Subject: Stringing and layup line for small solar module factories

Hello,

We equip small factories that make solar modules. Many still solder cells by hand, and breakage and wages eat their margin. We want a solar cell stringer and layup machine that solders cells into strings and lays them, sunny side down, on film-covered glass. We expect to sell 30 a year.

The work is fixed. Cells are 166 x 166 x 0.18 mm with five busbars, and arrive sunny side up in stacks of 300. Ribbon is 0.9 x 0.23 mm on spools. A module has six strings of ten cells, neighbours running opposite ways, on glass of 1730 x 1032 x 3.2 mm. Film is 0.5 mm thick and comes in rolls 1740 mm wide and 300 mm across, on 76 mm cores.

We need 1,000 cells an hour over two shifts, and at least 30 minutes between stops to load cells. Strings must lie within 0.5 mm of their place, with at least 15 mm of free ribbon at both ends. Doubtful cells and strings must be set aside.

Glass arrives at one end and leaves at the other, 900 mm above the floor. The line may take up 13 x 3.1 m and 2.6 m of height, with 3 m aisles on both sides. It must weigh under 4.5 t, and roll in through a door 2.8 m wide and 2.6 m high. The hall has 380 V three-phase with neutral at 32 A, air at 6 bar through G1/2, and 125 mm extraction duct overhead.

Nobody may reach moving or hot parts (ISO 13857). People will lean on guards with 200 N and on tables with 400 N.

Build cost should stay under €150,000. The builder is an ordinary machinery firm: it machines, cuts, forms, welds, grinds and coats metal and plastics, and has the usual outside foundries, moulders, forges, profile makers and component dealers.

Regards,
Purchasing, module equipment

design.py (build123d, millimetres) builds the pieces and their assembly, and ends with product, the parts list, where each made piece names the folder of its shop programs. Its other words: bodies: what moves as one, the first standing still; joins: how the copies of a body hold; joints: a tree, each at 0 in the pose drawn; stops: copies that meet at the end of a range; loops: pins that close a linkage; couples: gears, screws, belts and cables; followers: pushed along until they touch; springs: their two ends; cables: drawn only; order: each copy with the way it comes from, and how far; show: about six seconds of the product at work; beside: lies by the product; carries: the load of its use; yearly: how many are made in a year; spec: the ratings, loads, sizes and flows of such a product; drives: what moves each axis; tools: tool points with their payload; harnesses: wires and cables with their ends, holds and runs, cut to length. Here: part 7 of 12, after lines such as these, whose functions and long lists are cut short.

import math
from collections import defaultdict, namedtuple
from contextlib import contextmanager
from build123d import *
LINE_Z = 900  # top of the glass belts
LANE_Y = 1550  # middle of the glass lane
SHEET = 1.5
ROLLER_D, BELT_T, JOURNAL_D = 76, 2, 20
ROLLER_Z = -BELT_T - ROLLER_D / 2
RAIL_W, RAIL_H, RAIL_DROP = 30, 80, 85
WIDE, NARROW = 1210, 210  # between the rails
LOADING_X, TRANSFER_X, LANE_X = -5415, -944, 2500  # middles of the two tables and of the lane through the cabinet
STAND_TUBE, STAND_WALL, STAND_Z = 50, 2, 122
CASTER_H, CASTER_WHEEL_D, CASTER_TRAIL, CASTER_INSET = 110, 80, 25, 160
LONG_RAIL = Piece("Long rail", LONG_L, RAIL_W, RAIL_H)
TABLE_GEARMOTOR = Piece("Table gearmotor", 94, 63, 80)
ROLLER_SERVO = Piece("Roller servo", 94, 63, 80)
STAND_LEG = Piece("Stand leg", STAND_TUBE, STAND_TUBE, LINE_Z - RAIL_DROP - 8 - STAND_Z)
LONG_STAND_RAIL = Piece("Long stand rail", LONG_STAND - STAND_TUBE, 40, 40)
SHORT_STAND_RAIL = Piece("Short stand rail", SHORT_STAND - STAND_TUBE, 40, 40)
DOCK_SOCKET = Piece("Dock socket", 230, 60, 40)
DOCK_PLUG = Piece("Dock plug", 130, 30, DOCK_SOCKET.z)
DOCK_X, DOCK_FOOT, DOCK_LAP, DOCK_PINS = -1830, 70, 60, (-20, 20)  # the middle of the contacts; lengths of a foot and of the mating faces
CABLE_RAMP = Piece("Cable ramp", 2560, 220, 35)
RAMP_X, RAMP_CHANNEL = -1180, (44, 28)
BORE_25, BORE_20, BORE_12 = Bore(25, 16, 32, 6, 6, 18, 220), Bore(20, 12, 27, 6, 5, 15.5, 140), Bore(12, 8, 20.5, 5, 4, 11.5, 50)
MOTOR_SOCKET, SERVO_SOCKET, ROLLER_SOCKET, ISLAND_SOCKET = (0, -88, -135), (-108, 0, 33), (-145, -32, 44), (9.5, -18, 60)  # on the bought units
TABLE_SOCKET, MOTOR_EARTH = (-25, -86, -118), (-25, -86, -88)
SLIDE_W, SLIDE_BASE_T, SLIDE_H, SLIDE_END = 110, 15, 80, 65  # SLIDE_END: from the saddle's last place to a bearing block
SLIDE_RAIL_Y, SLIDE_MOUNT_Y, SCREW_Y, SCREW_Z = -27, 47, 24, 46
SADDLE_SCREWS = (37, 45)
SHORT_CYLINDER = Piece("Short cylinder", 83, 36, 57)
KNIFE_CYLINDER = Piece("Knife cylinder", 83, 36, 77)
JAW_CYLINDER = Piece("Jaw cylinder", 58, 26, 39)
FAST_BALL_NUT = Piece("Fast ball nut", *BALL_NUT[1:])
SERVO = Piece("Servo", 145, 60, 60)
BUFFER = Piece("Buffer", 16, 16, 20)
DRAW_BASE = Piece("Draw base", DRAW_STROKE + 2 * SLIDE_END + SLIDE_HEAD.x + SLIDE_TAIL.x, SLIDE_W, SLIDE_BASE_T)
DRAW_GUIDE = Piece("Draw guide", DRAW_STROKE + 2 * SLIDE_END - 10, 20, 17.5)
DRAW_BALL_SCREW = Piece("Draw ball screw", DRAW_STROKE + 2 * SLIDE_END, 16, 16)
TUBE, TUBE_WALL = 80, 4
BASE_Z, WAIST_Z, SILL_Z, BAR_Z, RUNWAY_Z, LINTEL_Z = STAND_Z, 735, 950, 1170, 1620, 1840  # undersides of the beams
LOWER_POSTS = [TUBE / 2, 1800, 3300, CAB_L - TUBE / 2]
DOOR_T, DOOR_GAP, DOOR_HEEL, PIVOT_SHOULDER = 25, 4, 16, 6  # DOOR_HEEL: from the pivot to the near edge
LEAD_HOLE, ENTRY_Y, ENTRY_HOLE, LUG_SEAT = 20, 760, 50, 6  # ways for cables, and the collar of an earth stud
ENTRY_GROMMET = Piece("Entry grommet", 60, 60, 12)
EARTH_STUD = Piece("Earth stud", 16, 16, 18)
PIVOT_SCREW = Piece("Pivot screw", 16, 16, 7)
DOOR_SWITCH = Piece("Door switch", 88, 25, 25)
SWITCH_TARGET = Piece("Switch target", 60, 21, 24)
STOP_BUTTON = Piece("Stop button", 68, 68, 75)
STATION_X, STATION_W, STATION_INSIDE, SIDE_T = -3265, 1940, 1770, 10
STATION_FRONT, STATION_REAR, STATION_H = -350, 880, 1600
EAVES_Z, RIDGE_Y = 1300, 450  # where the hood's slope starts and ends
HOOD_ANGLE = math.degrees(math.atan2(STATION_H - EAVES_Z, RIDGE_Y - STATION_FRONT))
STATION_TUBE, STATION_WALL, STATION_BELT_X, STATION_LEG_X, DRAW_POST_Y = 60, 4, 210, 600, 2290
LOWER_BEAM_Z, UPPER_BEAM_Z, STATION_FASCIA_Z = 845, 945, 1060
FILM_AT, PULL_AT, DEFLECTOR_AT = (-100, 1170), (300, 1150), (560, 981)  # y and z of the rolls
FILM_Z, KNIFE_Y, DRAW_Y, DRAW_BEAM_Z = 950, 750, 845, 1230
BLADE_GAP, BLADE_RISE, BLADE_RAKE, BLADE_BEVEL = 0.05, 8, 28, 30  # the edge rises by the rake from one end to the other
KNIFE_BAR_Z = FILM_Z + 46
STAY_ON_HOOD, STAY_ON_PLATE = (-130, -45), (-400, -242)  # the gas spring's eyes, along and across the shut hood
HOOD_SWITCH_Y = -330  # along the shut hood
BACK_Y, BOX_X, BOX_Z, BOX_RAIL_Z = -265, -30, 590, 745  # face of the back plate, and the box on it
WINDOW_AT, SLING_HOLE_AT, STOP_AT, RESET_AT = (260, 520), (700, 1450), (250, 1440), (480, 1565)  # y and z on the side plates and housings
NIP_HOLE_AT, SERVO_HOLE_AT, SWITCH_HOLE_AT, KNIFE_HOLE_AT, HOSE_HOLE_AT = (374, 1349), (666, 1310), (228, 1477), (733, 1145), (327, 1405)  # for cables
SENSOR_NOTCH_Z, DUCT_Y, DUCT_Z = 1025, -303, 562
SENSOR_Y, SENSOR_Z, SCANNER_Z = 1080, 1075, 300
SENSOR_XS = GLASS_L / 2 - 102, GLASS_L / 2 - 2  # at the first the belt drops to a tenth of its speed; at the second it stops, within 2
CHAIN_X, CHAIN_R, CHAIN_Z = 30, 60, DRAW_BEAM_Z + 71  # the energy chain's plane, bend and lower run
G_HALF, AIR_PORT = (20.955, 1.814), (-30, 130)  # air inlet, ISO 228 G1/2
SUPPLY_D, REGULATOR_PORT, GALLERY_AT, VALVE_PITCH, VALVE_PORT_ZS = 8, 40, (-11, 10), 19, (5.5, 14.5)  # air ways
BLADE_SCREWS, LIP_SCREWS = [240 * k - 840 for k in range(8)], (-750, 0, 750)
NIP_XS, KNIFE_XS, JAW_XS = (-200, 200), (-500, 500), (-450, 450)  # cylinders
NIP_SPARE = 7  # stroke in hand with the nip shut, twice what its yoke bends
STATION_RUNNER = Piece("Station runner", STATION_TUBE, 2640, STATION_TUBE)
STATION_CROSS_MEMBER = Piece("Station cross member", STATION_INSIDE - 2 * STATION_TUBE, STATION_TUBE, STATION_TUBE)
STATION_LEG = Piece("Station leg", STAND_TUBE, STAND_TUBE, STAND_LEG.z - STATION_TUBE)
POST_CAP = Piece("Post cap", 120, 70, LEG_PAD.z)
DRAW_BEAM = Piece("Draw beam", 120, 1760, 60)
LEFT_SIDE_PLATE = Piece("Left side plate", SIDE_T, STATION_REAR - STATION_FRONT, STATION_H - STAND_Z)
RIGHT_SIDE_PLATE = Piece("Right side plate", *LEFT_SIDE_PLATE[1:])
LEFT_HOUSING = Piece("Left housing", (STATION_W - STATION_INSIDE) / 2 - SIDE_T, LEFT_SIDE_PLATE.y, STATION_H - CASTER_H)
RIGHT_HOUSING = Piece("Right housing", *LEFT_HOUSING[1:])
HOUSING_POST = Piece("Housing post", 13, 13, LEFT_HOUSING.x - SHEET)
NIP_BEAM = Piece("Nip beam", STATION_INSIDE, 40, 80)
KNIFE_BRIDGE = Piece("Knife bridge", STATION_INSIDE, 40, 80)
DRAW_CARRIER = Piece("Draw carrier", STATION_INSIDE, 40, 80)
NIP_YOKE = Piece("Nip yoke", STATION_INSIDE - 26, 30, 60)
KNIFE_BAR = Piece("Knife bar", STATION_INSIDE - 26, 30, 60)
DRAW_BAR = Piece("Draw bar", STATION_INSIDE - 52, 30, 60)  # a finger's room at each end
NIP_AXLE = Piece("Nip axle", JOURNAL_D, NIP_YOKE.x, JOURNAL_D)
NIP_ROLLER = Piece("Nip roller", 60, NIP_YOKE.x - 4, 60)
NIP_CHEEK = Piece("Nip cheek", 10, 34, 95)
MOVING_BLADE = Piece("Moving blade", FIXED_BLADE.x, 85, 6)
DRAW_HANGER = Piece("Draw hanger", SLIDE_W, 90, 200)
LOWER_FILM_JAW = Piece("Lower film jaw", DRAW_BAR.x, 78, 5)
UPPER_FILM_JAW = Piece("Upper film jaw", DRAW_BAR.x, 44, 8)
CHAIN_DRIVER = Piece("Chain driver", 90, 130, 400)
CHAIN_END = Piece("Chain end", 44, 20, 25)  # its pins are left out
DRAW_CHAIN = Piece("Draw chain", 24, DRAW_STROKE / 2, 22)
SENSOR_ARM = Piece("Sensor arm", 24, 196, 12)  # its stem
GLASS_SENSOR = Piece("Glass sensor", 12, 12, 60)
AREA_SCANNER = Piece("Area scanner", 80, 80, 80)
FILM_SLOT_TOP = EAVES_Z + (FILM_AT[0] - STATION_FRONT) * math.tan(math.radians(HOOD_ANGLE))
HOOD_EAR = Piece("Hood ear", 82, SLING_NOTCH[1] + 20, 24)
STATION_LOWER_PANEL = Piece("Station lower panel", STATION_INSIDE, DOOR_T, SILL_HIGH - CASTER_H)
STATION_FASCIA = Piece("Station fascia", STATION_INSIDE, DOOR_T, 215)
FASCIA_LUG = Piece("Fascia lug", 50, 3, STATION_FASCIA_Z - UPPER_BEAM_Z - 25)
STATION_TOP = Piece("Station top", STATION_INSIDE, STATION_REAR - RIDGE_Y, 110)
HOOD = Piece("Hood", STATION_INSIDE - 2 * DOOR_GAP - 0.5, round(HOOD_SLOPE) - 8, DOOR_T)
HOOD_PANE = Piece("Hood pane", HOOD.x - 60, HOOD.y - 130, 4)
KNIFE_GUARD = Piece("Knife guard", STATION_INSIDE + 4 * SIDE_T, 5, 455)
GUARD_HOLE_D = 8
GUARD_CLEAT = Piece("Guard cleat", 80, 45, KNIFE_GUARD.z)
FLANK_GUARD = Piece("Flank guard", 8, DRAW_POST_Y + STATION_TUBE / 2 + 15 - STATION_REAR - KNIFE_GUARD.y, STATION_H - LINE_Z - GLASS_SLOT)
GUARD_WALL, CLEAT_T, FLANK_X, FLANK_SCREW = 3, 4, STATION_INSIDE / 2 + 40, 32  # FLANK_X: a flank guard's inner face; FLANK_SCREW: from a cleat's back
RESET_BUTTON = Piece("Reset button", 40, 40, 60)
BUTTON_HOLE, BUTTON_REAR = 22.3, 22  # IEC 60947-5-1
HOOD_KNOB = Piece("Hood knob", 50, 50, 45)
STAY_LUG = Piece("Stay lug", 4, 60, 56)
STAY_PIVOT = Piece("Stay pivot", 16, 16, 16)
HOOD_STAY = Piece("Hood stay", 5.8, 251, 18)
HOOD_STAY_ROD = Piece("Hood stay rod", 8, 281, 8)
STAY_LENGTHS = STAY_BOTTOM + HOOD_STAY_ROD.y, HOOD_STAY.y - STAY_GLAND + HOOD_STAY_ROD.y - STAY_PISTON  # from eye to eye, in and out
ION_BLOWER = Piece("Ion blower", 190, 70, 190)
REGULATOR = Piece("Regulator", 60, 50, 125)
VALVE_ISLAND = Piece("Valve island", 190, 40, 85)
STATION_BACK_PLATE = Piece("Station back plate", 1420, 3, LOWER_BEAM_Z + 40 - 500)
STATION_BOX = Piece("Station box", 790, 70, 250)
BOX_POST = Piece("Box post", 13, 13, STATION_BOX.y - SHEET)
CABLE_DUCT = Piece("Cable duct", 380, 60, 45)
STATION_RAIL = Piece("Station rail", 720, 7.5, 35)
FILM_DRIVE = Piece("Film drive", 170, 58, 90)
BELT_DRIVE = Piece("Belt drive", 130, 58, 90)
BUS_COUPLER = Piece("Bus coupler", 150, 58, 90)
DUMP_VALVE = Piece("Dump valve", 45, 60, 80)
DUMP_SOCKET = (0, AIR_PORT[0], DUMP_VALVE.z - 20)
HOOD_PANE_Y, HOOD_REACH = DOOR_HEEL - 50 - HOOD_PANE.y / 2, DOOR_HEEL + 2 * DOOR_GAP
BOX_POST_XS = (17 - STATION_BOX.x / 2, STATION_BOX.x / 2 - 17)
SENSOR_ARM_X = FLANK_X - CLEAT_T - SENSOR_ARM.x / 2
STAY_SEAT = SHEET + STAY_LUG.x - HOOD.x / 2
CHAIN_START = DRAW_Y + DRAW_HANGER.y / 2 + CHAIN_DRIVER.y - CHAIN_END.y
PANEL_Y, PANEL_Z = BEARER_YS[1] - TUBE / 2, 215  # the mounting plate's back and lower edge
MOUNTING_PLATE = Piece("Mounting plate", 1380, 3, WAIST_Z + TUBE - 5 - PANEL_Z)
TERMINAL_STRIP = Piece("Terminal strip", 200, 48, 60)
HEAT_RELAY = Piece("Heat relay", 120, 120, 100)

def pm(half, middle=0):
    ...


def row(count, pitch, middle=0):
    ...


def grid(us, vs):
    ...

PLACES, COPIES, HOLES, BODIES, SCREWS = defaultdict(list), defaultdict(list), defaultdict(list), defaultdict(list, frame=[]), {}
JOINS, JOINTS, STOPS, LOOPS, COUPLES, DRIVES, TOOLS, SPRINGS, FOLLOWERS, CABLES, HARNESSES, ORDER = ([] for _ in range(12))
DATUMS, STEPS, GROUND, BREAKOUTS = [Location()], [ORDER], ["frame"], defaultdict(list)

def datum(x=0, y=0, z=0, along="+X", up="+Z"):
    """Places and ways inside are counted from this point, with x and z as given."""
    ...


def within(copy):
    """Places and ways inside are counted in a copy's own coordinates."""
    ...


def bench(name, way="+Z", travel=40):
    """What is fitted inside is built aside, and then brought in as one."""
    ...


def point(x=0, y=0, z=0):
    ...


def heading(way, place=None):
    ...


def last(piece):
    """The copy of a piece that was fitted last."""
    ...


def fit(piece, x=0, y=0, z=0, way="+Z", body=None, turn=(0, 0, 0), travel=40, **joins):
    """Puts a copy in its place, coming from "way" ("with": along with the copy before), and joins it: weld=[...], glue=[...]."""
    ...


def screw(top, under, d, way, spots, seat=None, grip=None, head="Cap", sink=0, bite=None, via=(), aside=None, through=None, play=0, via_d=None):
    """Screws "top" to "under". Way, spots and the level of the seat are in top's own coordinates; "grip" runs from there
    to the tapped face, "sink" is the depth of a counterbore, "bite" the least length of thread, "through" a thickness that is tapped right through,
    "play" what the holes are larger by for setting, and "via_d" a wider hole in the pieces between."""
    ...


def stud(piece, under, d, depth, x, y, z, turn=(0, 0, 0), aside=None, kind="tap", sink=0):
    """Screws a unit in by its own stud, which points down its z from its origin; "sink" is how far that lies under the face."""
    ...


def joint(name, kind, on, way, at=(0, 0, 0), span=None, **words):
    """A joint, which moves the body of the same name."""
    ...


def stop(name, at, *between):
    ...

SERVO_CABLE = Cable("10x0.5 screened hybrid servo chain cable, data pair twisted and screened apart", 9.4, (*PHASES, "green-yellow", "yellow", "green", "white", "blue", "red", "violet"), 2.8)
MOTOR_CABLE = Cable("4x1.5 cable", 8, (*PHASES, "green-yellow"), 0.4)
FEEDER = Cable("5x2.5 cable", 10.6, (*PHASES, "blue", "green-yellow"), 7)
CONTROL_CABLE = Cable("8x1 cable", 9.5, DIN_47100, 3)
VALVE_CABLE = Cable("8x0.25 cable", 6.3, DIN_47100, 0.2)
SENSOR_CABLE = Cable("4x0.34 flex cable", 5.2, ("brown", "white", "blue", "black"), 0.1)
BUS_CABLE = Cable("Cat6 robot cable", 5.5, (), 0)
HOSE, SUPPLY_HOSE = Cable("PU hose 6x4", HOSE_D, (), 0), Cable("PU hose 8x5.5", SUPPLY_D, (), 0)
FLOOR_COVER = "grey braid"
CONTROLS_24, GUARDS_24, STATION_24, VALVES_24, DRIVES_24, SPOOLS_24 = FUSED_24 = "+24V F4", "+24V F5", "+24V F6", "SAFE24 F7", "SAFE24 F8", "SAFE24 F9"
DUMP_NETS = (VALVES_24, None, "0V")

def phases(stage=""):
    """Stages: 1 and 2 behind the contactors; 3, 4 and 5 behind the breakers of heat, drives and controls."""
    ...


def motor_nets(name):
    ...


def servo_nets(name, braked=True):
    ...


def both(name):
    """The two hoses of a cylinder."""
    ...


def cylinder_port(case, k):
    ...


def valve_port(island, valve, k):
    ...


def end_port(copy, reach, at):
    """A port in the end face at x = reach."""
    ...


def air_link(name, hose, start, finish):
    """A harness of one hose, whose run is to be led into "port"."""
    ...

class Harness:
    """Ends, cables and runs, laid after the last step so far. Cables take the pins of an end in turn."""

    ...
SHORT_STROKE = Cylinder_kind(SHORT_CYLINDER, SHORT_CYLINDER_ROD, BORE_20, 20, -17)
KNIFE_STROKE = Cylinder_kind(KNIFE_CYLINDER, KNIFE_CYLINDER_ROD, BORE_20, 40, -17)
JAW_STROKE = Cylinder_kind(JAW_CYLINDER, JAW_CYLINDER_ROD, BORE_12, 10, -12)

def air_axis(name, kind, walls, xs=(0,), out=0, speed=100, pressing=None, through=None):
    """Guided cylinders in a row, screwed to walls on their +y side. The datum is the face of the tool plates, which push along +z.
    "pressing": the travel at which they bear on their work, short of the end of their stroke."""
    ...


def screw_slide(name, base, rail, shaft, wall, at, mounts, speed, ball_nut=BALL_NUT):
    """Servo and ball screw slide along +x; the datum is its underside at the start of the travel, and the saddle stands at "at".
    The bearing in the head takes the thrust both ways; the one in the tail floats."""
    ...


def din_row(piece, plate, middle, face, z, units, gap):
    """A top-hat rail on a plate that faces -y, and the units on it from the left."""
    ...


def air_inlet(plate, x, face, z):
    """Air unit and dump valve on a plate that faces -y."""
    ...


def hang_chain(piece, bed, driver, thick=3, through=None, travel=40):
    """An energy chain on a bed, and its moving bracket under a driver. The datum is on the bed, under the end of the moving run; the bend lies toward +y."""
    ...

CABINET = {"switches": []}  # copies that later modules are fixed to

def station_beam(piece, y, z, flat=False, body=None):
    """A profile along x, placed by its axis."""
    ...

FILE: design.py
def film_nip(beam):
    """A rubber roller that two cylinders press on the pull roll."""
    y, axis_z = PULL_AT[0], PULL_AT[1] + (ROLLER_D + NIP_ROLLER.x) / 2
    top = axis_z + NIP_CHEEK.z - 18
    with datum(0, y, top, "-X", "-Z"):
        plates = air_axis("nip", SHORT_STROKE, (beam, beam), NIP_XS, out=SHORT_STROKE.stroke - NIP_SPARE, pressing=0)
    yoke = station_beam(NIP_YOKE, y, top - NIP_YOKE.y / 2, True, "nip")
    for x, plate in zip(NIP_XS[::-1], plates):
        screw(yoke, plate, 5, "+Y", grid(pm(BORE_20.screw_x, x), NIP_YOKE.z / 2), sink=7)
    with datum(0, y, axis_z, "-Y"):
        axle, roller = fit(NIP_AXLE, way="-Z", body="nip"), fit(NIP_ROLLER, way="with", body="nip roller")
        joint("nip roller", "hinge", "nip", "+Y")
    for x, out in zip(pm((NIP_YOKE.x + NIP_CHEEK.x) / 2), ("-X", "+X")):
        cheek = fit(NIP_CHEEK, x, y, top - NIP_CHEEK.z, out, "nip", (0, 0, 180 * (x > 0)))
        for under, z in ((yoke, top - NIP_YOKE.y / 2), (axle, axis_z)):
            screw(cheek, under, 6, "+X", [(0, z - top + NIP_CHEEK.z)], head="Flat")
    return roller


def film_knife(bridge):
    bar_y, bar_z = KNIFE_Y + BLADE_GAP + MOVING_BLADE.z + KNIFE_BAR.y / 2, KNIFE_BAR_Z
    with datum(0, bar_y, bar_z + KNIFE_BAR.z, "+X", "-Z"):
        plates = air_axis("film knife", KNIFE_STROKE, (bridge, bridge), KNIFE_XS, speed=200)
    bar = fit(KNIFE_BAR, 0, bar_y, bar_z, "+Y", "film knife")
    for x, plate in zip(KNIFE_XS, plates):
        screw(bar, plate, 5, "+Z", grid(pm(BORE_20.screw_x, x), 0), sink=KNIFE_BAR.z - STATION_WALL)
    blade = fit(MOVING_BLADE, 0, KNIFE_Y + BLADE_GAP, FILM_Z + BLADE_RISE, "-Y", "film knife", (90, 180, 0), 20)
    screw(blade, bar, 5, "+Z", grid(BLADE_SCREWS, bar_z + KNIFE_BAR.z / 2 - FILM_Z - BLADE_RISE), bite=5, through=STATION_WALL)


def film_draw():
    """Jaws on a screw slide, which draw the film's edge across the glass."""
    beam = fit(DRAW_BEAM, 0, DRAW_POST_Y + (POST_CAP.y - DRAW_BEAM.y) / 2, DRAW_BEAM_Z, "+Y", travel=100)
    with datum(0, DRAW_Y, DRAW_BEAM_Z, "+Y", "-Z"):
        saddle = screw_slide("film draw", DRAW_BASE, DRAW_GUIDE, DRAW_BALL_SCREW, beam, 0, grid((100, 1200), pm(SLIDE_MOUNT_Y)), 250, FAST_BALL_NUT)
    hanger = fit(DRAW_HANGER, 0, DRAW_Y, DRAW_BEAM_Z - SLIDE_H, "-Z", "film draw", (0, 180, 0), 20)
    screw(hanger, saddle, 6, "-Z", grid(pm(SADDLE_SCREWS[1]), -SADDLE_SCREWS[0]), 15, 15)
    bar_y = DRAW_Y + DRAW_HANGER.y / 2 - 15 - DRAW_BAR.y / 2
    with bench("film jaws", "-Y"):
        bar = fit(DRAW_BAR, 0, bar_y, FILM_Z, body="film draw")
        jaw_y = bar_y - (DRAW_BAR.y + JAW_CYLINDER.y) / 2
        with datum(0, jaw_y, FILM_Z + JAW_STROKE.stroke + UPPER_FILM_JAW.z, "-X", "-Z"):
            plates = air_axis("film jaw", JAW_STROKE, (bar, bar), JAW_XS)
        jaw = fit(UPPER_FILM_JAW, 0, jaw_y - 11, FILM_Z + JAW_STROKE.stroke, "-Z", "film jaw")
        for x, plate in zip(JAW_XS[::-1], plates):
            screw(jaw, plate, 4, "+Z", grid(pm(BORE_12.screw_x, x), 11), head="Flat")
        lip = fit(LOWER_FILM_JAW, 0, bar_y + (DRAW_BAR.y - LOWER_FILM_JAW.y) / 2, FILM_Z - LOWER_FILM_JAW.z, "-Z", "film draw")
        screw(lip, bar, 5, "+Z", grid(LIP_SCREWS, (LOWER_FILM_JAW.y - DRAW_BAR.y) / 2), head="Flat")
    screw(hanger, bar, 6, "-Y", grid(pm(35), DRAW_HANGER.z - DRAW_BAR.z / 2), grip=15)
    top = CHAIN_Z + 2 * CHAIN_R + CHAIN_END.z - DRAW_CHAIN.z / 2 + 3
    driver = fit(CHAIN_DRIVER, 0, DRAW_Y + DRAW_HANGER.y / 2, top - CHAIN_DRIVER.z, "+Y", "film draw")
    screw(driver, hanger, 6, "-Y", [(15, 20), (40, 50)], 3, 3, through=15)
    with datum(CHAIN_X, CHAIN_START, DRAW_BEAM_Z + DRAW_BEAM.z):
        hang_chain(DRAW_CHAIN, beam, driver)
    TOOLS.append({"on": lip, "at": point(0, jaw_y - 30, FILM_Z), "payload_kg": 1})
    return beam


def station_electrics(lower_beam):
    """Drives, bus coupler and terminals on a rail under a cover; two ducts, and the air inlet."""
    back = fit(STATION_BACK_PLATE, 0, BACK_Y + STATION_BACK_PLATE.y / 2, 500, "+Y")
    screw(back, lower_beam, 5, "-Y", grid(pm(600), STATION_BACK_PLATE.z - 20))
    din_row(STATION_RAIL, back, BOX_X, BACK_Y, BOX_RAIL_Z, (FILM_DRIVE, BELT_DRIVE, BUS_COUPLER, TERMINAL_STRIP), 0)
    for x in BOX_POST_XS:
        stud(BOX_POST, back, 5, 6, BOX_X + x, BACK_Y, BOX_Z + STATION_BOX.z / 2, (90, 0, 0))
    for x in pm(205, BOX_X):
        fit(CABLE_DUCT, x, BACK_Y - CABLE_DUCT.y / 2, BOX_Z - CABLE_DUCT.z - 5, "-Y", glue=[back])
    air_inlet(back, 590, BACK_Y, 560)


def guard_cleat(sign, back, way="+Z", **joins):
    """The left ones hang head down."""
    top = STATION_H - STATION_TOP.z
    return fit(GUARD_CLEAT, sign * (FLANK_X - GUARD_CLEAT.x / 2), back + GUARD_CLEAT.y / 2, top - GUARD_CLEAT.z * (sign > 0), way, turn=(0, 180 * (sign < 0), 0), **joins)


def glass_sensors(cleat):
    arm = fit(SENSOR_ARM, SENSOR_ARM_X, SENSOR_Y + (SENSOR_ARM.x - SENSOR_ARM.y) / 2, SENSOR_Z, "+Y", weld=[cleat])
    for x in SENSOR_XS:
        stud(GLASS_SENSOR, arm, 12, SENSOR_ARM.z, x, SENSOR_Y, SENSOR_Z + SENSOR_ARM.z, aside=(0, 0, 20), kind="fine tap")


def flank_guards():
    y, bottom, middle = STATION_REAR + KNIFE_GUARD.y + FLANK_GUARD.y / 2, STATION_H - FLANK_GUARD.z, STATION_H - STATION_TOP.z - GUARD_CLEAT.z / 2
    for k, (x, out, inward) in enumerate(zip(pm(FLANK_X + FLANK_GUARD.x / 2), ("-X", "+X"), ("+X", "-X"))):
        pane = fit(FLANK_GUARD, x, y, bottom, out)
        for cleat in COPIES[GUARD_CLEAT][k::2]:
            screw(pane, cleat, 5, inward, grid(cleat.place.position.Y - GUARD_CLEAT.y / 2 + FLANK_SCREW - y, pm(210, middle - bottom)), head="Button", bite=4, play=1.5)

def station_covers(sides, upper_beam):
    half, ways = STATION_INSIDE / 2, ("-X", "+X")
    for piece, z, heights in ((STATION_LOWER_PANEL, CASTER_H, (140, 530)), (STATION_FASCIA, STATION_FASCIA_Z, (40, 170))):
        panel = fit(piece, 0, STATION_FRONT, z, "-Y")
        for side, way, seat in zip(sides, ways, pm(half - SHEET)):
            screw(panel, side, 5, way, grid(15, heights), seat, SHEET, "Button", aside=(0, 140, 0))
    for x in row(3, 700):
        lug = fit(FASCIA_LUG, x, STATION_FRONT + 5 - FASCIA_LUG.y / 2, STATION_FASCIA_Z - FASCIA_LUG.z, "-Y", weld=[panel])
        screw(lug, upper_beam, 5, "+Y", [(0, 15)], head="Button")
    top = fit(STATION_TOP, 0, RIDGE_Y + STATION_TOP.y / 2, STATION_H, travel=120)
    for side, way, seat in zip(sides, ways, pm(half - SHEET)):
        screw(top, side, 5, way, grid(pm(150), -40), seat, SHEET, "Button")
    guard = fit(KNIFE_GUARD, 0, STATION_REAR + KNIFE_GUARD.y / 2, STATION_H - STATION_TOP.z - KNIFE_GUARD.z, "+Z", travel=300)
    for side, sign in zip(sides, (-1, 1)):
        x = FLANK_X - GUARD_CLEAT.x / 2
        with bench(f"{side.piece.name.split()[0].lower()} guard cleat", "+Y"):
            cleat = guard_cleat(sign, STATION_REAR + KNIFE_GUARD.y)
            if sign > 0:
                glass_sensors(cleat)
        screw(cleat, side, 4, "-Y", grid(half + SIDE_T / 2 - x, (60, GUARD_CLEAT.z - 60)), CLEAT_T - GUARD_CLEAT.y / 2, CLEAT_T + KNIFE_GUARD.y, via=[guard], via_d=GUARD_HOLE_D)
    fixings = [(-280, 230), (800, 230), (800, 1500), (-280, 1230)]
    for side, piece, sign, way, inward in zip(sides, (LEFT_HOUSING, RIGHT_HOUSING), (-1, 1), ways, ways[::-1]):
        posts = [stud(HOUSING_POST, side, 8, SIDE_T, sign * (half + SIDE_T), *at, (0, 90 * sign, 0)) for at in fixings]
        with bench(piece.name.lower(), way, 90):
            housing = fit(piece, sign * STATION_W / 2)
            if sign < 0:
                screw(housing, fit(STOP_BUTTON, -STATION_W / 2, *STOP_AT, way, turn=(0, -90, 0)), 4, way, grid(pm(24, STOP_AT[0]), STOP_AT[1]), SHEET, SHEET, "Button")
                fit(RESET_BUTTON, -STATION_W / 2, *RESET_AT, way, turn=(0, -90, 0), snap=[housing])
        for at, post in zip(fixings, posts):
            screw(housing, post, 5, inward, [at], 0, SHEET, "Button")


def gas_spring(name, side, sign):
    """200 N at each side: they leave the shut hood 23 N m of its weight, and hold it up from 40 degrees on."""
    x, run, inward = -sign * (STAY_SEAT + PIVOT_SHOULDER / 2), Vector(*STAY_ON_PLATE) - Vector(*STAY_ON_HOOD), [(-40 * sign, 0, 0), (-40 * sign, 0, 600)]
    turn, piston = (math.degrees(math.atan2(run.Y, run.X)), 180 * (sign > 0), 0), name + " rod"
    unit = [fit(HOOD_STAY, x, *STAY_ON_HOOD, inward, name, turn), fit(HOOD_STAY_ROD, x, *STAY_ON_PLATE, "with", piston, turn)]
    stud(STAY_PIVOT, side, 8, SIDE_T, sign * STATION_INSIDE / 2, *STAY_ON_PLATE, (0, -90 * sign, 0), inward)
    joint(name, "hinge", "hood", "+X", (x, *STAY_ON_HOOD))
    LOOPS.append({"between": [piston, "frame"], "at": point(x, *STAY_ON_PLATE), "axis": heading("+X")})
    ends = [round(length - run.length, 2) for length in STAY_LENGTHS]
    with within(unit[0]):
        joint(piston, "slide", name, "+Y", (0, HOOD_STAY.y, 0), ends)
    for end in ends:
        stop(piston, end, *unit)
    return unit


def hood_opening():
    """Degrees through which the hood turns until its gas spring is fully out."""
    near, far = (Vector(u, v + HOOD.z / 2) for u, v in (STAY_ON_HOOD, STAY_ON_PLATE))
    spread = math.acos((near.length ** 2 + far.length ** 2 - STAY_LENGTHS[1] ** 2) / (2 * near.length * far.length))
    return round(math.degrees(spread) - near.get_angle(far), 2)


@contextmanager
def hood_datum():
    """On the face of the shut hood, over its pivot."""
    DATUMS.append(DATUMS[-1] * Location((0, RIDGE_Y, STATION_H), (HOOD_ANGLE, 0, 0)) * Pos(0, -HOOD_REACH, 0))
    yield
    DATUMS.pop()


def station_hood(sides, stay):
    """The hood shuts on two buffers, and opens a quarter turn, clear of the roll, until its gas springs run into their damped ends."""
    buffers = [stud(BUFFER, side, 6, SIDE_T, sign * STATION_INSIDE / 2, 90 - HOOD.y, -HOOD.z - BUFFER.x / 2, (0, -90 * sign, 0), (0, 0, 100)) for side, sign in zip(sides, (-1, 1))]
    with bench("hood"):
        lid = fit(HOOD, body="hood")
        lugs = [fit(STAY_LUG, -sign * STAY_SEAT, *STAY_ON_HOOD, way, "hood", (0, 0, 180 * (sign > 0)), weld=[lid]) for sign, way in ((-1, "+X"), (1, "-X"))]
        for x, way in zip(pm(HOOD.x / 2), ("-X", "+X")):
            fit(HOOD_EAR, x, HOOD_REACH - math.hypot(RIDGE_Y - FILM_AT[0], STATION_H - FILM_SLOT_TOP), 0, way, "hood", (0, 0, 180 * (x < 0)), weld=[lid])
        fit(HOOD_PANE, 0, HOOD_PANE_Y, -SHEET - HOOD_PANE.z, "-Z", "hood", glue=[lid])
        fit(SWITCH_TARGET, HOOD_PANE.x / 2 + 2, HOOD_SWITCH_Y, -SHEET - SWITCH_TARGET.y / 2, "-Z", "hood", (0, 90, 90), glue=[lid])
        knob_at = (480, DOOR_HEEL + 55 - HOOD.y)
        screw(lid, fit(HOOD_KNOB, *knob_at, body="hood"), 6, "+Z", [knob_at], -SHEET, SHEET)
    for side, lug, sign in zip(sides, lugs, (-1, 1)):
        stud(PIVOT_SCREW, side, 8, SIDE_T, sign * STATION_INSIDE / 2, 0, -HOOD.z / 2, (0, -90 * sign, 0), (-100 * sign, 0, -30))
        stud(PIVOT_SCREW, lug, 8, 10, -sign * STAY_SEAT, *STAY_ON_HOOD, (0, -90 * sign, 0), (-100 * sign, -130, -30))
    wide = hood_opening()
    joint("hood", "hinge", "frame", "-X", (0, 0, -HOOD.z / 2), (0, wide), holds_by=stay)
    stop("hood", 0, lid, buffers[0])
    stop("hood", wide, *stay)


def station_supply():
    """Links over the top of the rail; the units' side contacts carry the bus and its 24 V from one to the next. The coupler's outputs run on SAFE24."""
    links, z = Harness("Station supply"), BOX_RAIL_Z + 78
    for name, piece, by in (("terminals", TERMINAL_STRIP, "ferrule"), ("coupler", BUS_COUPLER, "pluggable 5.08 3"), ("belt drive", BELT_DRIVE, "pluggable 5.08 4"),
                            ("film drive", FILM_DRIVE, "pluggable 5.08 3")):
        links.terminal(name, last(piece), by, 0, -20, "+Z")
    links.lay("terminals", 25, dressed=True).to(z=z).fork("A", x=70).fork("B", x=-70).into("film drive")
    for fork, name in (("A", "coupler"), ("B", "belt drive")):
        links.lay(fork, 18, dressed=True).into(name)
    for name, nets, amps in (("coupler", (STATION_24, "0V", VALVES_24), 3), ("belt drive", (*phases(4), "PE"), 1.2), ("film drive", ("4L3", "N", "PE"), 5)):
        for net in nets:
            links.wire(net, "terminals", name, 1.5, amps)


def out_of_duct(loom, side, plate):
    """From the end of a duct round the back plate, through the window and up the outside of a side plate; a branch leaves for the runner."""
    outside = side * (STATION_INSIDE / 2 + SIDE_T + 10)
    run = loom.lay("B", 70).to(x=side * 480).to(x=side * 585, y=BACK_Y - 11, z=520).tie(last(STATION_BACK_PLATE), "runner", x=side * 690)
    return run.to(x=side * 790).to(y=-140).to(x=outside, y=0).to(y=100).tie(plate, z=820)


def along_runner(loom, side, plate, runner):
    run = loom.lay("runner", 60).to(x=side * 790).to(x=side * (STATION_INSIDE / 2 - 5), z=215).tie(plate, y=(-150, 150, 450, 740)).to(y=850)
    return run.to(x=side * (STATION_INSIDE - STATION_TUBE) / 2, y=1000, z=STAND_Z + STATION_TUBE + 5).tie(runner, y=(1100, 1550, 2000))


def station_motors():
    loom, left, leg = Harness("Station motors"), last(LEFT_SIDE_PLATE), COPIES[STATION_LEG][1]
    deep = DUCT_Y - BACK_Y + STATION_RAIL.y
    loom.terminal("belt drive", last(BELT_DRIVE), "pluggable 5.08 4", -40, deep)
    loom.terminal("draw drive", last(FILM_DRIVE), "pluggable 5.08 10", 30, deep)
    loom.terminal("feed drive", last(FILM_DRIVE), "pluggable 5.08 8", -45, deep)
    loom.end("belt motor", last(TABLE_GEARMOTOR), "M12 power 4", MOTOR_SOCKET, "-Z")
    loom.end("draw servo", last(SERVO), "M17 10", SERVO_SOCKET, "+Z")
    loom.end("feed servo", last(ROLLER_SERVO), "M17 10", ROLLER_SOCKET, "+Z")
    loom.cable(MOTOR_CABLE, "belt drive", "belt motor", motor_nets("station belt"))
    loom.cable(SERVO_CABLE, "draw drive", "draw servo", servo_nets("film draw"))
    loom.cable(SERVO_CABLE, "feed drive", "feed servo", servo_nets("film feed", braked=False))
    duct, (y, z) = {"in": COPIES[CABLE_DUCT][-2]}, SERVO_HOLE_AT
    loom.lay("belt drive", 60, **duct).to(z=DUCT_Z).fork("A", x=-310).fork("B", x=-390)
    trunk = out_of_duct(loom, -1, left).to(z=910).tie(left, y=200).tie(left, "C", y=500).to(y=y).tie(left, z=1030).to(z=1090).to(x=12 - STATION_W / 2, z=1200).to(z=z)
    trunk.to(x=-850).to(x=-780, y=y - 7).tie(last(DRAW_CARRIER), x=(-700, -220)).to(x=-130).to(z=1035).into("draw servo")
    loom.lay("C", 60).to(y=590).tie(left, z=1180).to(z=1310).into("feed servo")
    for name, fork in (("draw drive", "A"), ("feed drive", "B")):
        loom.lay(name, 60).into(fork)
    run = along_runner(loom, -1, left, COPIES[STATION_RUNNER][0]).to(y=leg.place.position.Y).to(x=-STATION_LEG_X - 30)
    run.tie(leg, z=(300, 540)).to(z=620).into("belt motor")


def station_signals():
    """Sensors and valves go to the coupler. Stop button, hood switch and scanners lie in series in both channels of the safety loop."""
    loom, right, beam, islands = Harness("Station signals"), last(RIGHT_SIDE_PLATE), last(NIP_BEAM), COPIES[VALVE_ISLAND][-2:]
    deep, outside, wide = DUCT_Y - BACK_Y + STATION_RAIL.y, STATION_INSIDE / 2 + SIDE_T + 4, STATION_W / 2 - 25
    loom.terminal("inputs", last(BUS_COUPLER), "pluggable 3.81 10", -5, deep)
    loom.terminal("outputs", last(BUS_COUPLER), "pluggable 3.81 10", 45, deep)
    loom.terminal("terminals", last(TERMINAL_STRIP), "ferrule", -35, deep)
    for name, copy, by, at, out, cable, source, nets in (
            ("knife switches", last(KNIFE_CYLINDER), "M8 4", (12, 10, -KNIFE_CYLINDER.z), "-Z", SENSOR_CABLE, "inputs", (STATION_24, "knife down", "0V", "knife up")),
            ("nip valves", islands[0], "M12 8", ISLAND_SOCKET, "-Y", VALVE_CABLE, "outputs", ("0V", "nip left", "nip right")),
            ("film valves", islands[1], "M12 8", (ISLAND_SOCKET[0], -ISLAND_SOCKET[1], ISLAND_SOCKET[2]), "+Y", VALVE_CABLE, "outputs", ("0V", "jaw left", "jaw right", "knife left", "knife right")),
            ("blower", last(ION_BLOWER), "M8 4", (0, 0, 10), "+Y", SENSOR_CABLE._replace(amps=0.9), "outputs", ("blower", None, "0V")),
            ("hood switch", last(DOOR_SWITCH), "M8 4", (DOOR_SWITCH.x / 2, 0, 18), "+X", SENSOR_CABLE, "terminals", ("S12", "S13", "S22", "S23")),
            ("dump valve", last(DUMP_VALVE), "M12 4", DUMP_SOCKET, "+Z", SENSOR_CABLE, "terminals", DUMP_NETS),
            ("rear scanner", COPIES[AREA_SCANNER][0], "M12 8", (0, 20, 0), "-Z", VALVE_CABLE, "terminals", (STATION_24, "0V", "S13", "S13a", "S23", "S23a")),
            ("flank scanner", last(AREA_SCANNER), "M12 8", (0, 20, 0), "-Z", VALVE_CABLE, "terminals", (STATION_24, "0V", "S13a", "S14", "S23a", "S24"))):
        loom.end(name, copy, by, at, out)
        loom.cable(cable, source, name, nets)
    duct, (y, z) = {"in": last(CABLE_DUCT)}, NIP_HOLE_AT
    loom.lay("inputs", 55, **duct).to(z=DUCT_Z).fork("A", x=140).fork("B", x=230)
    for name, fork in (("outputs", "A"), ("terminals", "B")):
        loom.lay(name, 55).into(fork)
    trunk = out_of_duct(loom, 1, right).tie(right, "C", z=960).to(z=1050).tie(right, "H", y=280).to(y=y).tie(right, z=1160)
    trunk.to(z=1190).to(x=wide, z=1270).to(z=z).to(x=850).to(x=800, y=y - 6).tie(beam, x=770)
    trunk.tie(beam, "D", x=470).tie(beam, "E", x=90).tie(beam, x=-270).tie(beam, "F", x=-510).tie(beam, "stop tie", x=-800)
    for fork, name, x in (("D", "film valves", 420), ("E", "nip valves", 30), ("F", "blower", -560)):
        loom.lay(fork, 28).to(x=x).to(y=y + 60, z=z + 30).into(name)
    y, z = SWITCH_HOLE_AT
    loom.lay("C", 40).tie(right, z=(1150, 1340)).to(z=z - 50).to(x=wide - 20, y=y - 50, z=z - 19).to(y=y, z=z).into("hood switch")
    loom.lay("H", 30).tie(right, "G", y=650).to(y=690).to(y=770, z=SENSOR_NOTCH_Z).tie(right, "notch", y=815)
    y, z = KNIFE_HOLE_AT
    run = loom.lay("G", 22).to(y=y - 20).to(x=wide, y=y, z=z - 30).to(z=z).to(x=865).to(x=830, y=y - 28).to(x=770, z=z - 56).tie(last(KNIFE_BRIDGE), x=(740, 620))
    run.to(x=575).to(z=z + 65).into("knife switches")
    along_runner(loom, 1, right, last(STATION_RUNNER)).to(y=DRAW_POST_Y).tie(last(STATION_CROSS_MEMBER), "post", x=(550, 200))
    for name, y in zip(("flank scanner", "rear scanner"), pm(50, DRAW_POST_Y)):
        loom.lay("post", 60).to(x=150).to(x=70, y=y).into(name)
    loom.lay("runner", 25).to(x=745).to(z=820).into("dump valve")
    return loom


def station_buttons(loom):
    """Their leads are long enough to be connected while the housing is held off."""
    for name, piece, at, out, nets in (("stop button", STOP_BUTTON, (0, 0, 0), "-Z", ("S11", "S12", "S21", "S22")),
                                       ("reset button", RESET_BUTTON, (-11, 0, 6 - BUTTON_REAR), "-X", (STATION_24, "reset"))):
        loom.end(name, last(piece), "ferrule", at, out, pitch=3.5, fitted_in_place=True)
        loom.cable(SENSOR_CABLE, "terminals", name, nets)
        loom.lay("stop tie", 25).to(x=-850).to(x=-880, y=NIP_HOLE_AT[0]).to(x=-935).into(name, slack=50 if piece is STOP_BUTTON else 10)


def station_sensors(loom):
    """Their leads come out through the housing's notch, and are plugged in once the arm is on."""
    names, sensors = ("slow sensor", "stop sensor"), COPIES[GLASS_SENSOR][-2:]
    for name, sensor, net in zip(names, sensors, ("glass near", "glass in station")):
        loom.end(name, sensor, "M12 4", (0, 0, GLASS_SENSOR.z / 2), "+Z", after=STEPS[-1][-1]["put"][-1])
        loom.cable(SENSOR_CABLE, "inputs", name, (STATION_24, None, "0V", net))
    loom.lay("notch", 30).to(y=900).to(x=SENSOR_ARM_X - SENSOR_ARM.x / 2 - 6, y=960, z=SENSOR_Z + SENSOR_ARM.z / 2).tie(last(SENSOR_ARM), "arm", y=990)
    loom.holds["arm"]["after"] = loom.ends[names[0]]["after"]
    for name in names:
        loom.lay("arm", 30).to(y=1025).to(z=SENSOR_Z + 125).into(name)


def station_air():
    """The inlet feeds, through its dump valve, the valves of knife and jaws, and through the regulator those of the nip. Each cylinder has its valve; spare ports are plugged."""
    (nip_valves, film_valves), regulator, half = COPIES[VALVE_ISLAND][-2:], last(REGULATOR), VALVE_ISLAND.x / 2
    carrier, bar, outside = last(DRAW_CARRIER), last(DRAW_BAR), STATION_INSIDE / 2 + SIDE_T + 5
    y, z = HOSE_HOLE_AT
    run = air_link("Station air", SUPPLY_HOSE, end_port(last(DUMP_VALVE), DUMP_VALVE.x / 2, (AIR_PORT[0], 0)), end_port(film_valves, half, GALLERY_AT))
    run.to(x=790).to(y=-150).to(x=outside, y=-40).to(y=40).tie(last(RIGHT_SIDE_PLATE), z=(820, 960)).to(z=1000).to(x=outside + 45, z=1070)
    run.to(z=z - 3).to(y=y).to(x=860).to(x=800, y=y - GALLERY_AT[0], z=z - 11).tie(last(NIP_BEAM), x=(760, 600)).to(x=560).to(x=500, y=y, z=z - 6).into("port")
    run = air_link("Regulator feed", SUPPLY_HOSE, end_port(film_valves, -half, GALLERY_AT), end_port(regulator, -19, (0, REGULATOR_PORT)))
    run.to(x=200).to(x=110, y=y + 42).to(x=-440).to(y=y + 85, z=z + 27).into("port")
    run = air_link("Nip air", SUPPLY_HOSE, end_port(regulator, 19, (0, REGULATOR_PORT)), end_port(nip_valves, half, GALLERY_AT))
    run.to(x=-300).to(x=-180, y=y + 22, z=z - 3).into("port")
    for side, case, valve in zip(("right", "left"), COPIES[SHORT_CYLINDER][-2:], (0, 7)):
        for k, way in enumerate(("down", "up")):
            air_link(f"Nip {side} {way}", HOSE, valve_port(nip_valves, valve, k), cylinder_port(case, k)).to(y=235 + 10 * k).into("port")
    loom, top = Harness("Film air"), DRAW_BEAM_Z + DRAW_BEAM.z
    for valve, (name, case) in enumerate(zip(("jaw right", "jaw left", "knife left", "knife right"), COPIES[JAW_CYLINDER][-2:] + COPIES[KNIFE_CYLINDER]), 2):
        loom.cylinder(name, film_valves, valve, case)
    loom.made_up_early(last(JAW_CYLINDER), *both("jaw right"), *both("jaw left"))
    first, *others = loom.feeds()
    trunk = loom.lay(first, 40).to(y=390).to(x=350, y=490, z=1360).fork("A", y=520)
    loom.gather("A", 40, *others)
    trunk.to(y=610, z=top + 49).tie(carrier, "B", x=(240, 100)).to(x=CHAIN_X).to(y=700).to(y=800, z=top + 8).tie(last(DRAW_BEAM), y=(860, 1180, 1500))
    trunk.chain(last(DRAW_CHAIN), last(CHAIN_END))
    trunk.to(y=DRAW_Y + DRAW_HANGER.y / 2 + 35).to(x=CHAIN_DRIVER.x - 11, z=1335).tie(last(CHAIN_DRIVER), "C", ("-X", 3 - CHAIN_DRIVER.x), z=(1290, 1150))
    feeds = {"left": loom.lay("B", 35).to(x=80).to(x=50, y=590).to(x=-50).to(x=-80, y=610).tie(carrier, x=(-110, -400)), "right": loom.lay("A", 35).to(y=610, z=top + 46).tie(carrier, x=440)}
    for (side, run), knife_x, jaw_x, last_x in zip(feeds.items(), KNIFE_XS, JAW_XS, (-290, 500)):
        run.to(x=knife_x).to(y=830).fork("knife " + side, z=1190)
        loom.fan("knife " + side, 30, *both("knife " + side))
        loom.lay("C", 30).to(z=FILM_Z + DRAW_BAR.z + 6).to(x=0.2 * jaw_x).to(x=0.33 * jaw_x, y=bar.place.position.Y).tie(bar, "jaw " + side, x=(0.42 * jaw_x, last_x))
        for name in both("jaw " + side):
            loom.lay("jaw " + side, 25).to(x=jaw_x + 115).to(y=bar.place.position.Y - 60).into(name)


def line_wiring():
    """Laid once the station stands in line: feeder, control cable and bus from the cabinet. Between the two they lie in a ramp."""
    ramp = fit(CABLE_RAMP, RAMP_X, ENTRY_Y)
    line, back, member, strips, deep = Harness("Line"), last(STATION_BACK_PLATE), COPIES[STATION_CROSS_MEMBER][0], COPIES[TERMINAL_STRIP], -8
    line.terminal("station terminals", strips[-1], "ferrule", 55, deep)
    line.terminal("coupler", last(BUS_COUPLER), "RJ45", -50, deep)
    line.terminal("cabinet terminals", strips[0], "ferrule", -66, deep)
    line.terminal("bus", last(HEAT_RELAY), "RJ45", -40, deep)
    line.lug("station earth", last(EARTH_STUD), "-X")
    line.cable(FEEDER, "cabinet terminals", "station terminals", (*phases(4), "N", "PE"))
    line.cable(CONTROL_CABLE, "cabinet terminals", "station terminals", (STATION_24, "0V", "S11", "S14", "S21", "S24", "reset", VALVES_24))
    line.cable(BUS_CABLE, "bus", "coupler")
    line.wire("PE", "station terminals", "station earth", 6)
    with datum(STATION_X):
        line.lay("coupler", 50).to(z=610).to(y=BACK_Y - 12, z=570).tie(back, "box", z=535)
        line.lay("station terminals", 50).to(z=635).into("box")
        line.lay("box", 40).to(z=400).to(y=member.place.position.Y, z=300).to(z=STAND_Z + STATION_TUBE + 3).tie(member, x=120).into("station earth")
        run = line.lay("box", 70, cover=FLOOR_COVER).to(z=420).to(y=member.place.position.Y + 42, z=260).tie(member, z=STAND_Z + STATION_TUBE / 2).to(z=12).to(y=ENTRY_Y)
    for name, x, words in zip(("ramp in", "ramp out"), pm(CABLE_RAMP.x / 2 - 20, RAMP_X), ({"in": ramp}, {"cover": FLOOR_COVER})):
        run.fork(name, x=x).words = words
    grommet = COPIES[ENTRY_GROMMET][0]
    run.to(x=grommet.place.position.X).to(z=BASE_Z).hold("entry", by=grommet).to(z=BASE_Z + TUBE + 10).tie(CABINET["ties"]["base"][1], x=LOWER_POSTS[1])
    run.to(x=LOWER_POSTS[1] + 30).to(x=LOWER_POSTS[1] + 190, y=PANEL_Y - 13, z=PANEL_Z + 18).tie(last(MOUNTING_PLATE), "panel", x=(2100, 2420))
    line.fan("panel", 60, "cabinet terminals", "bus")


def table_wiring():
    """The station feeds both tables, the transfer table through its dock. Then the station's box is shut."""
    loom, members, legs = Harness("Tables"), COPIES[STATION_CROSS_MEMBER], COPIES[STAND_LEG]
    motors, front, tube_z = COPIES[TABLE_GEARMOTOR][-2:], LANE_Y - (WIDE + RAIL_W) / 2, STAND_Z + STATION_TUBE / 2
    loom.end("loading motor", motors[0], "M12 power 4", TABLE_SOCKET, "-X")
    loom.end("dock", last(DOCK_SOCKET), "M12 power 4", (DOCK_LAP / 2 - DOCK_SOCKET.x, DOCK_PLUG.y / 2, DOCK_SOCKET.z / 2), "-X")
    for name, finish, x in (("loading", "loading motor", 10), ("transfer", "dock", 45)):
        loom.terminal(name + " drive", last(BELT_DRIVE), "pluggable 5.08 4", x, -12)
        loom.cable(MOTOR_CABLE, name + " drive", finish, motor_nets(name + " belt"))
    with datum(STATION_X):
        run = loom.lay("transfer drive", 60).to(z=660).to(x=BOX_X - 5, z=600).tie(last(STATION_BACK_PLATE), "box", z=515)
        loom.lay("loading drive", 60).to(z=660).to(x=BOX_X - 5, z=600).into("box")
        run.to(z=420).to(x=-120, y=members[0].place.position.Y + 40, z=260).tie(members[0], "floor", z=tube_z)
        loading = loom.lay("floor", 60, cover=FLOOR_COVER).to(z=5).to(y=-120).to(x=-330, y=ENTRY_Y - 60).to(x=-480, y=front - 35, z=tube_z).tie(members[1], x=-560).to(x=-620).to(x=-850, z=60)
        run = loom.lay("floor", 60, cover=FLOOR_COVER).to(z=5).to(y=-120).to(x=0, y=ENTRY_Y - 60).to(x=120, y=front - 35, z=tube_z).tie(members[1], x=(220, 470))
        run.to(x=STATION_LEG_X).to(y=front - 30, z=260).tie(COPIES[STATION_LEG][2], z=(340, 680)).to(z=720).to(y=front - 38, z=790).to(z=LINE_Z + ROLLER_Z)
        run.to(x=STATION_LEG_X + 130, y=front - RAIL_W / 2 - 5).tie(COPIES[LONG_RAIL][0], face=("+Y", RAIL_W / 2), x=800).into("dock", slack=2)
    (leg_x, near, far), behind, level = (leg.place.position.X for leg in legs[2::2]), front + STAND_TUBE / 2 + 5, LINE_Z + ROLLER_Z + TABLE_SOCKET[2]
    loading.to(x=leg_x + 350, y=behind).to(x=leg_x + 130, z=STAND_Z + LONG_STAND_RAIL.z + 12).to(x=leg_x).tie(legs[2], z=(330, 620))
    loading.to(z=level).to(x=leg_x + 130).into("loading motor")
    lead = Harness("Transfer table")
    lead.end("dock", last(DOCK_PLUG), "M12 power 4", (DOCK_PLUG.x - DOCK_LAP / 2 - 25, DOCK_PLUG.y / 2, 0), "-Z")
    lead.end("transfer motor", motors[1], "M12 power 4", TABLE_SOCKET, "-X")
    lead.cable(MOTOR_CABLE, "dock", "transfer motor", motor_nets("transfer belt"))
    transfer = lead.lay("dock", 50).to(z=level).to(x=near - 110, y=behind + 4).to(x=near + 60)
    transfer.to(x=near + 170, y=behind - 5).tie(COPIES[SHORT_STAND_RAIL][2], x=row(3, 300, TRANSFER_X)).to(x=far - 80, y=behind + 2).to(x=far + 110).into("transfer motor")
    for k, (motor, earth) in enumerate(zip(motors, COPIES[EARTH_STUD][-2:]), 1):
        bond = Harness(f"Table earth {k}")
        bond.lug("stand", earth, "+X")
        bond.end("motor", motor, "screw", MOTOR_EARTH, "-X")
        bond.wire("PE", "stand", "motor", 2.5)
        bond.lay("stand", 30).into("motor", slack=5)
    box = fit(STATION_BOX, STATION_X + BOX_X, BACK_Y - STATION_BOX.y, BOX_Z, "-Y", travel=80)
    for x, post in zip(BOX_POST_XS, COPIES[BOX_POST]):
        screw(box, post, 5, "+Y", [(x, STATION_BOX.z / 2)], 0, SHEET, "Button")
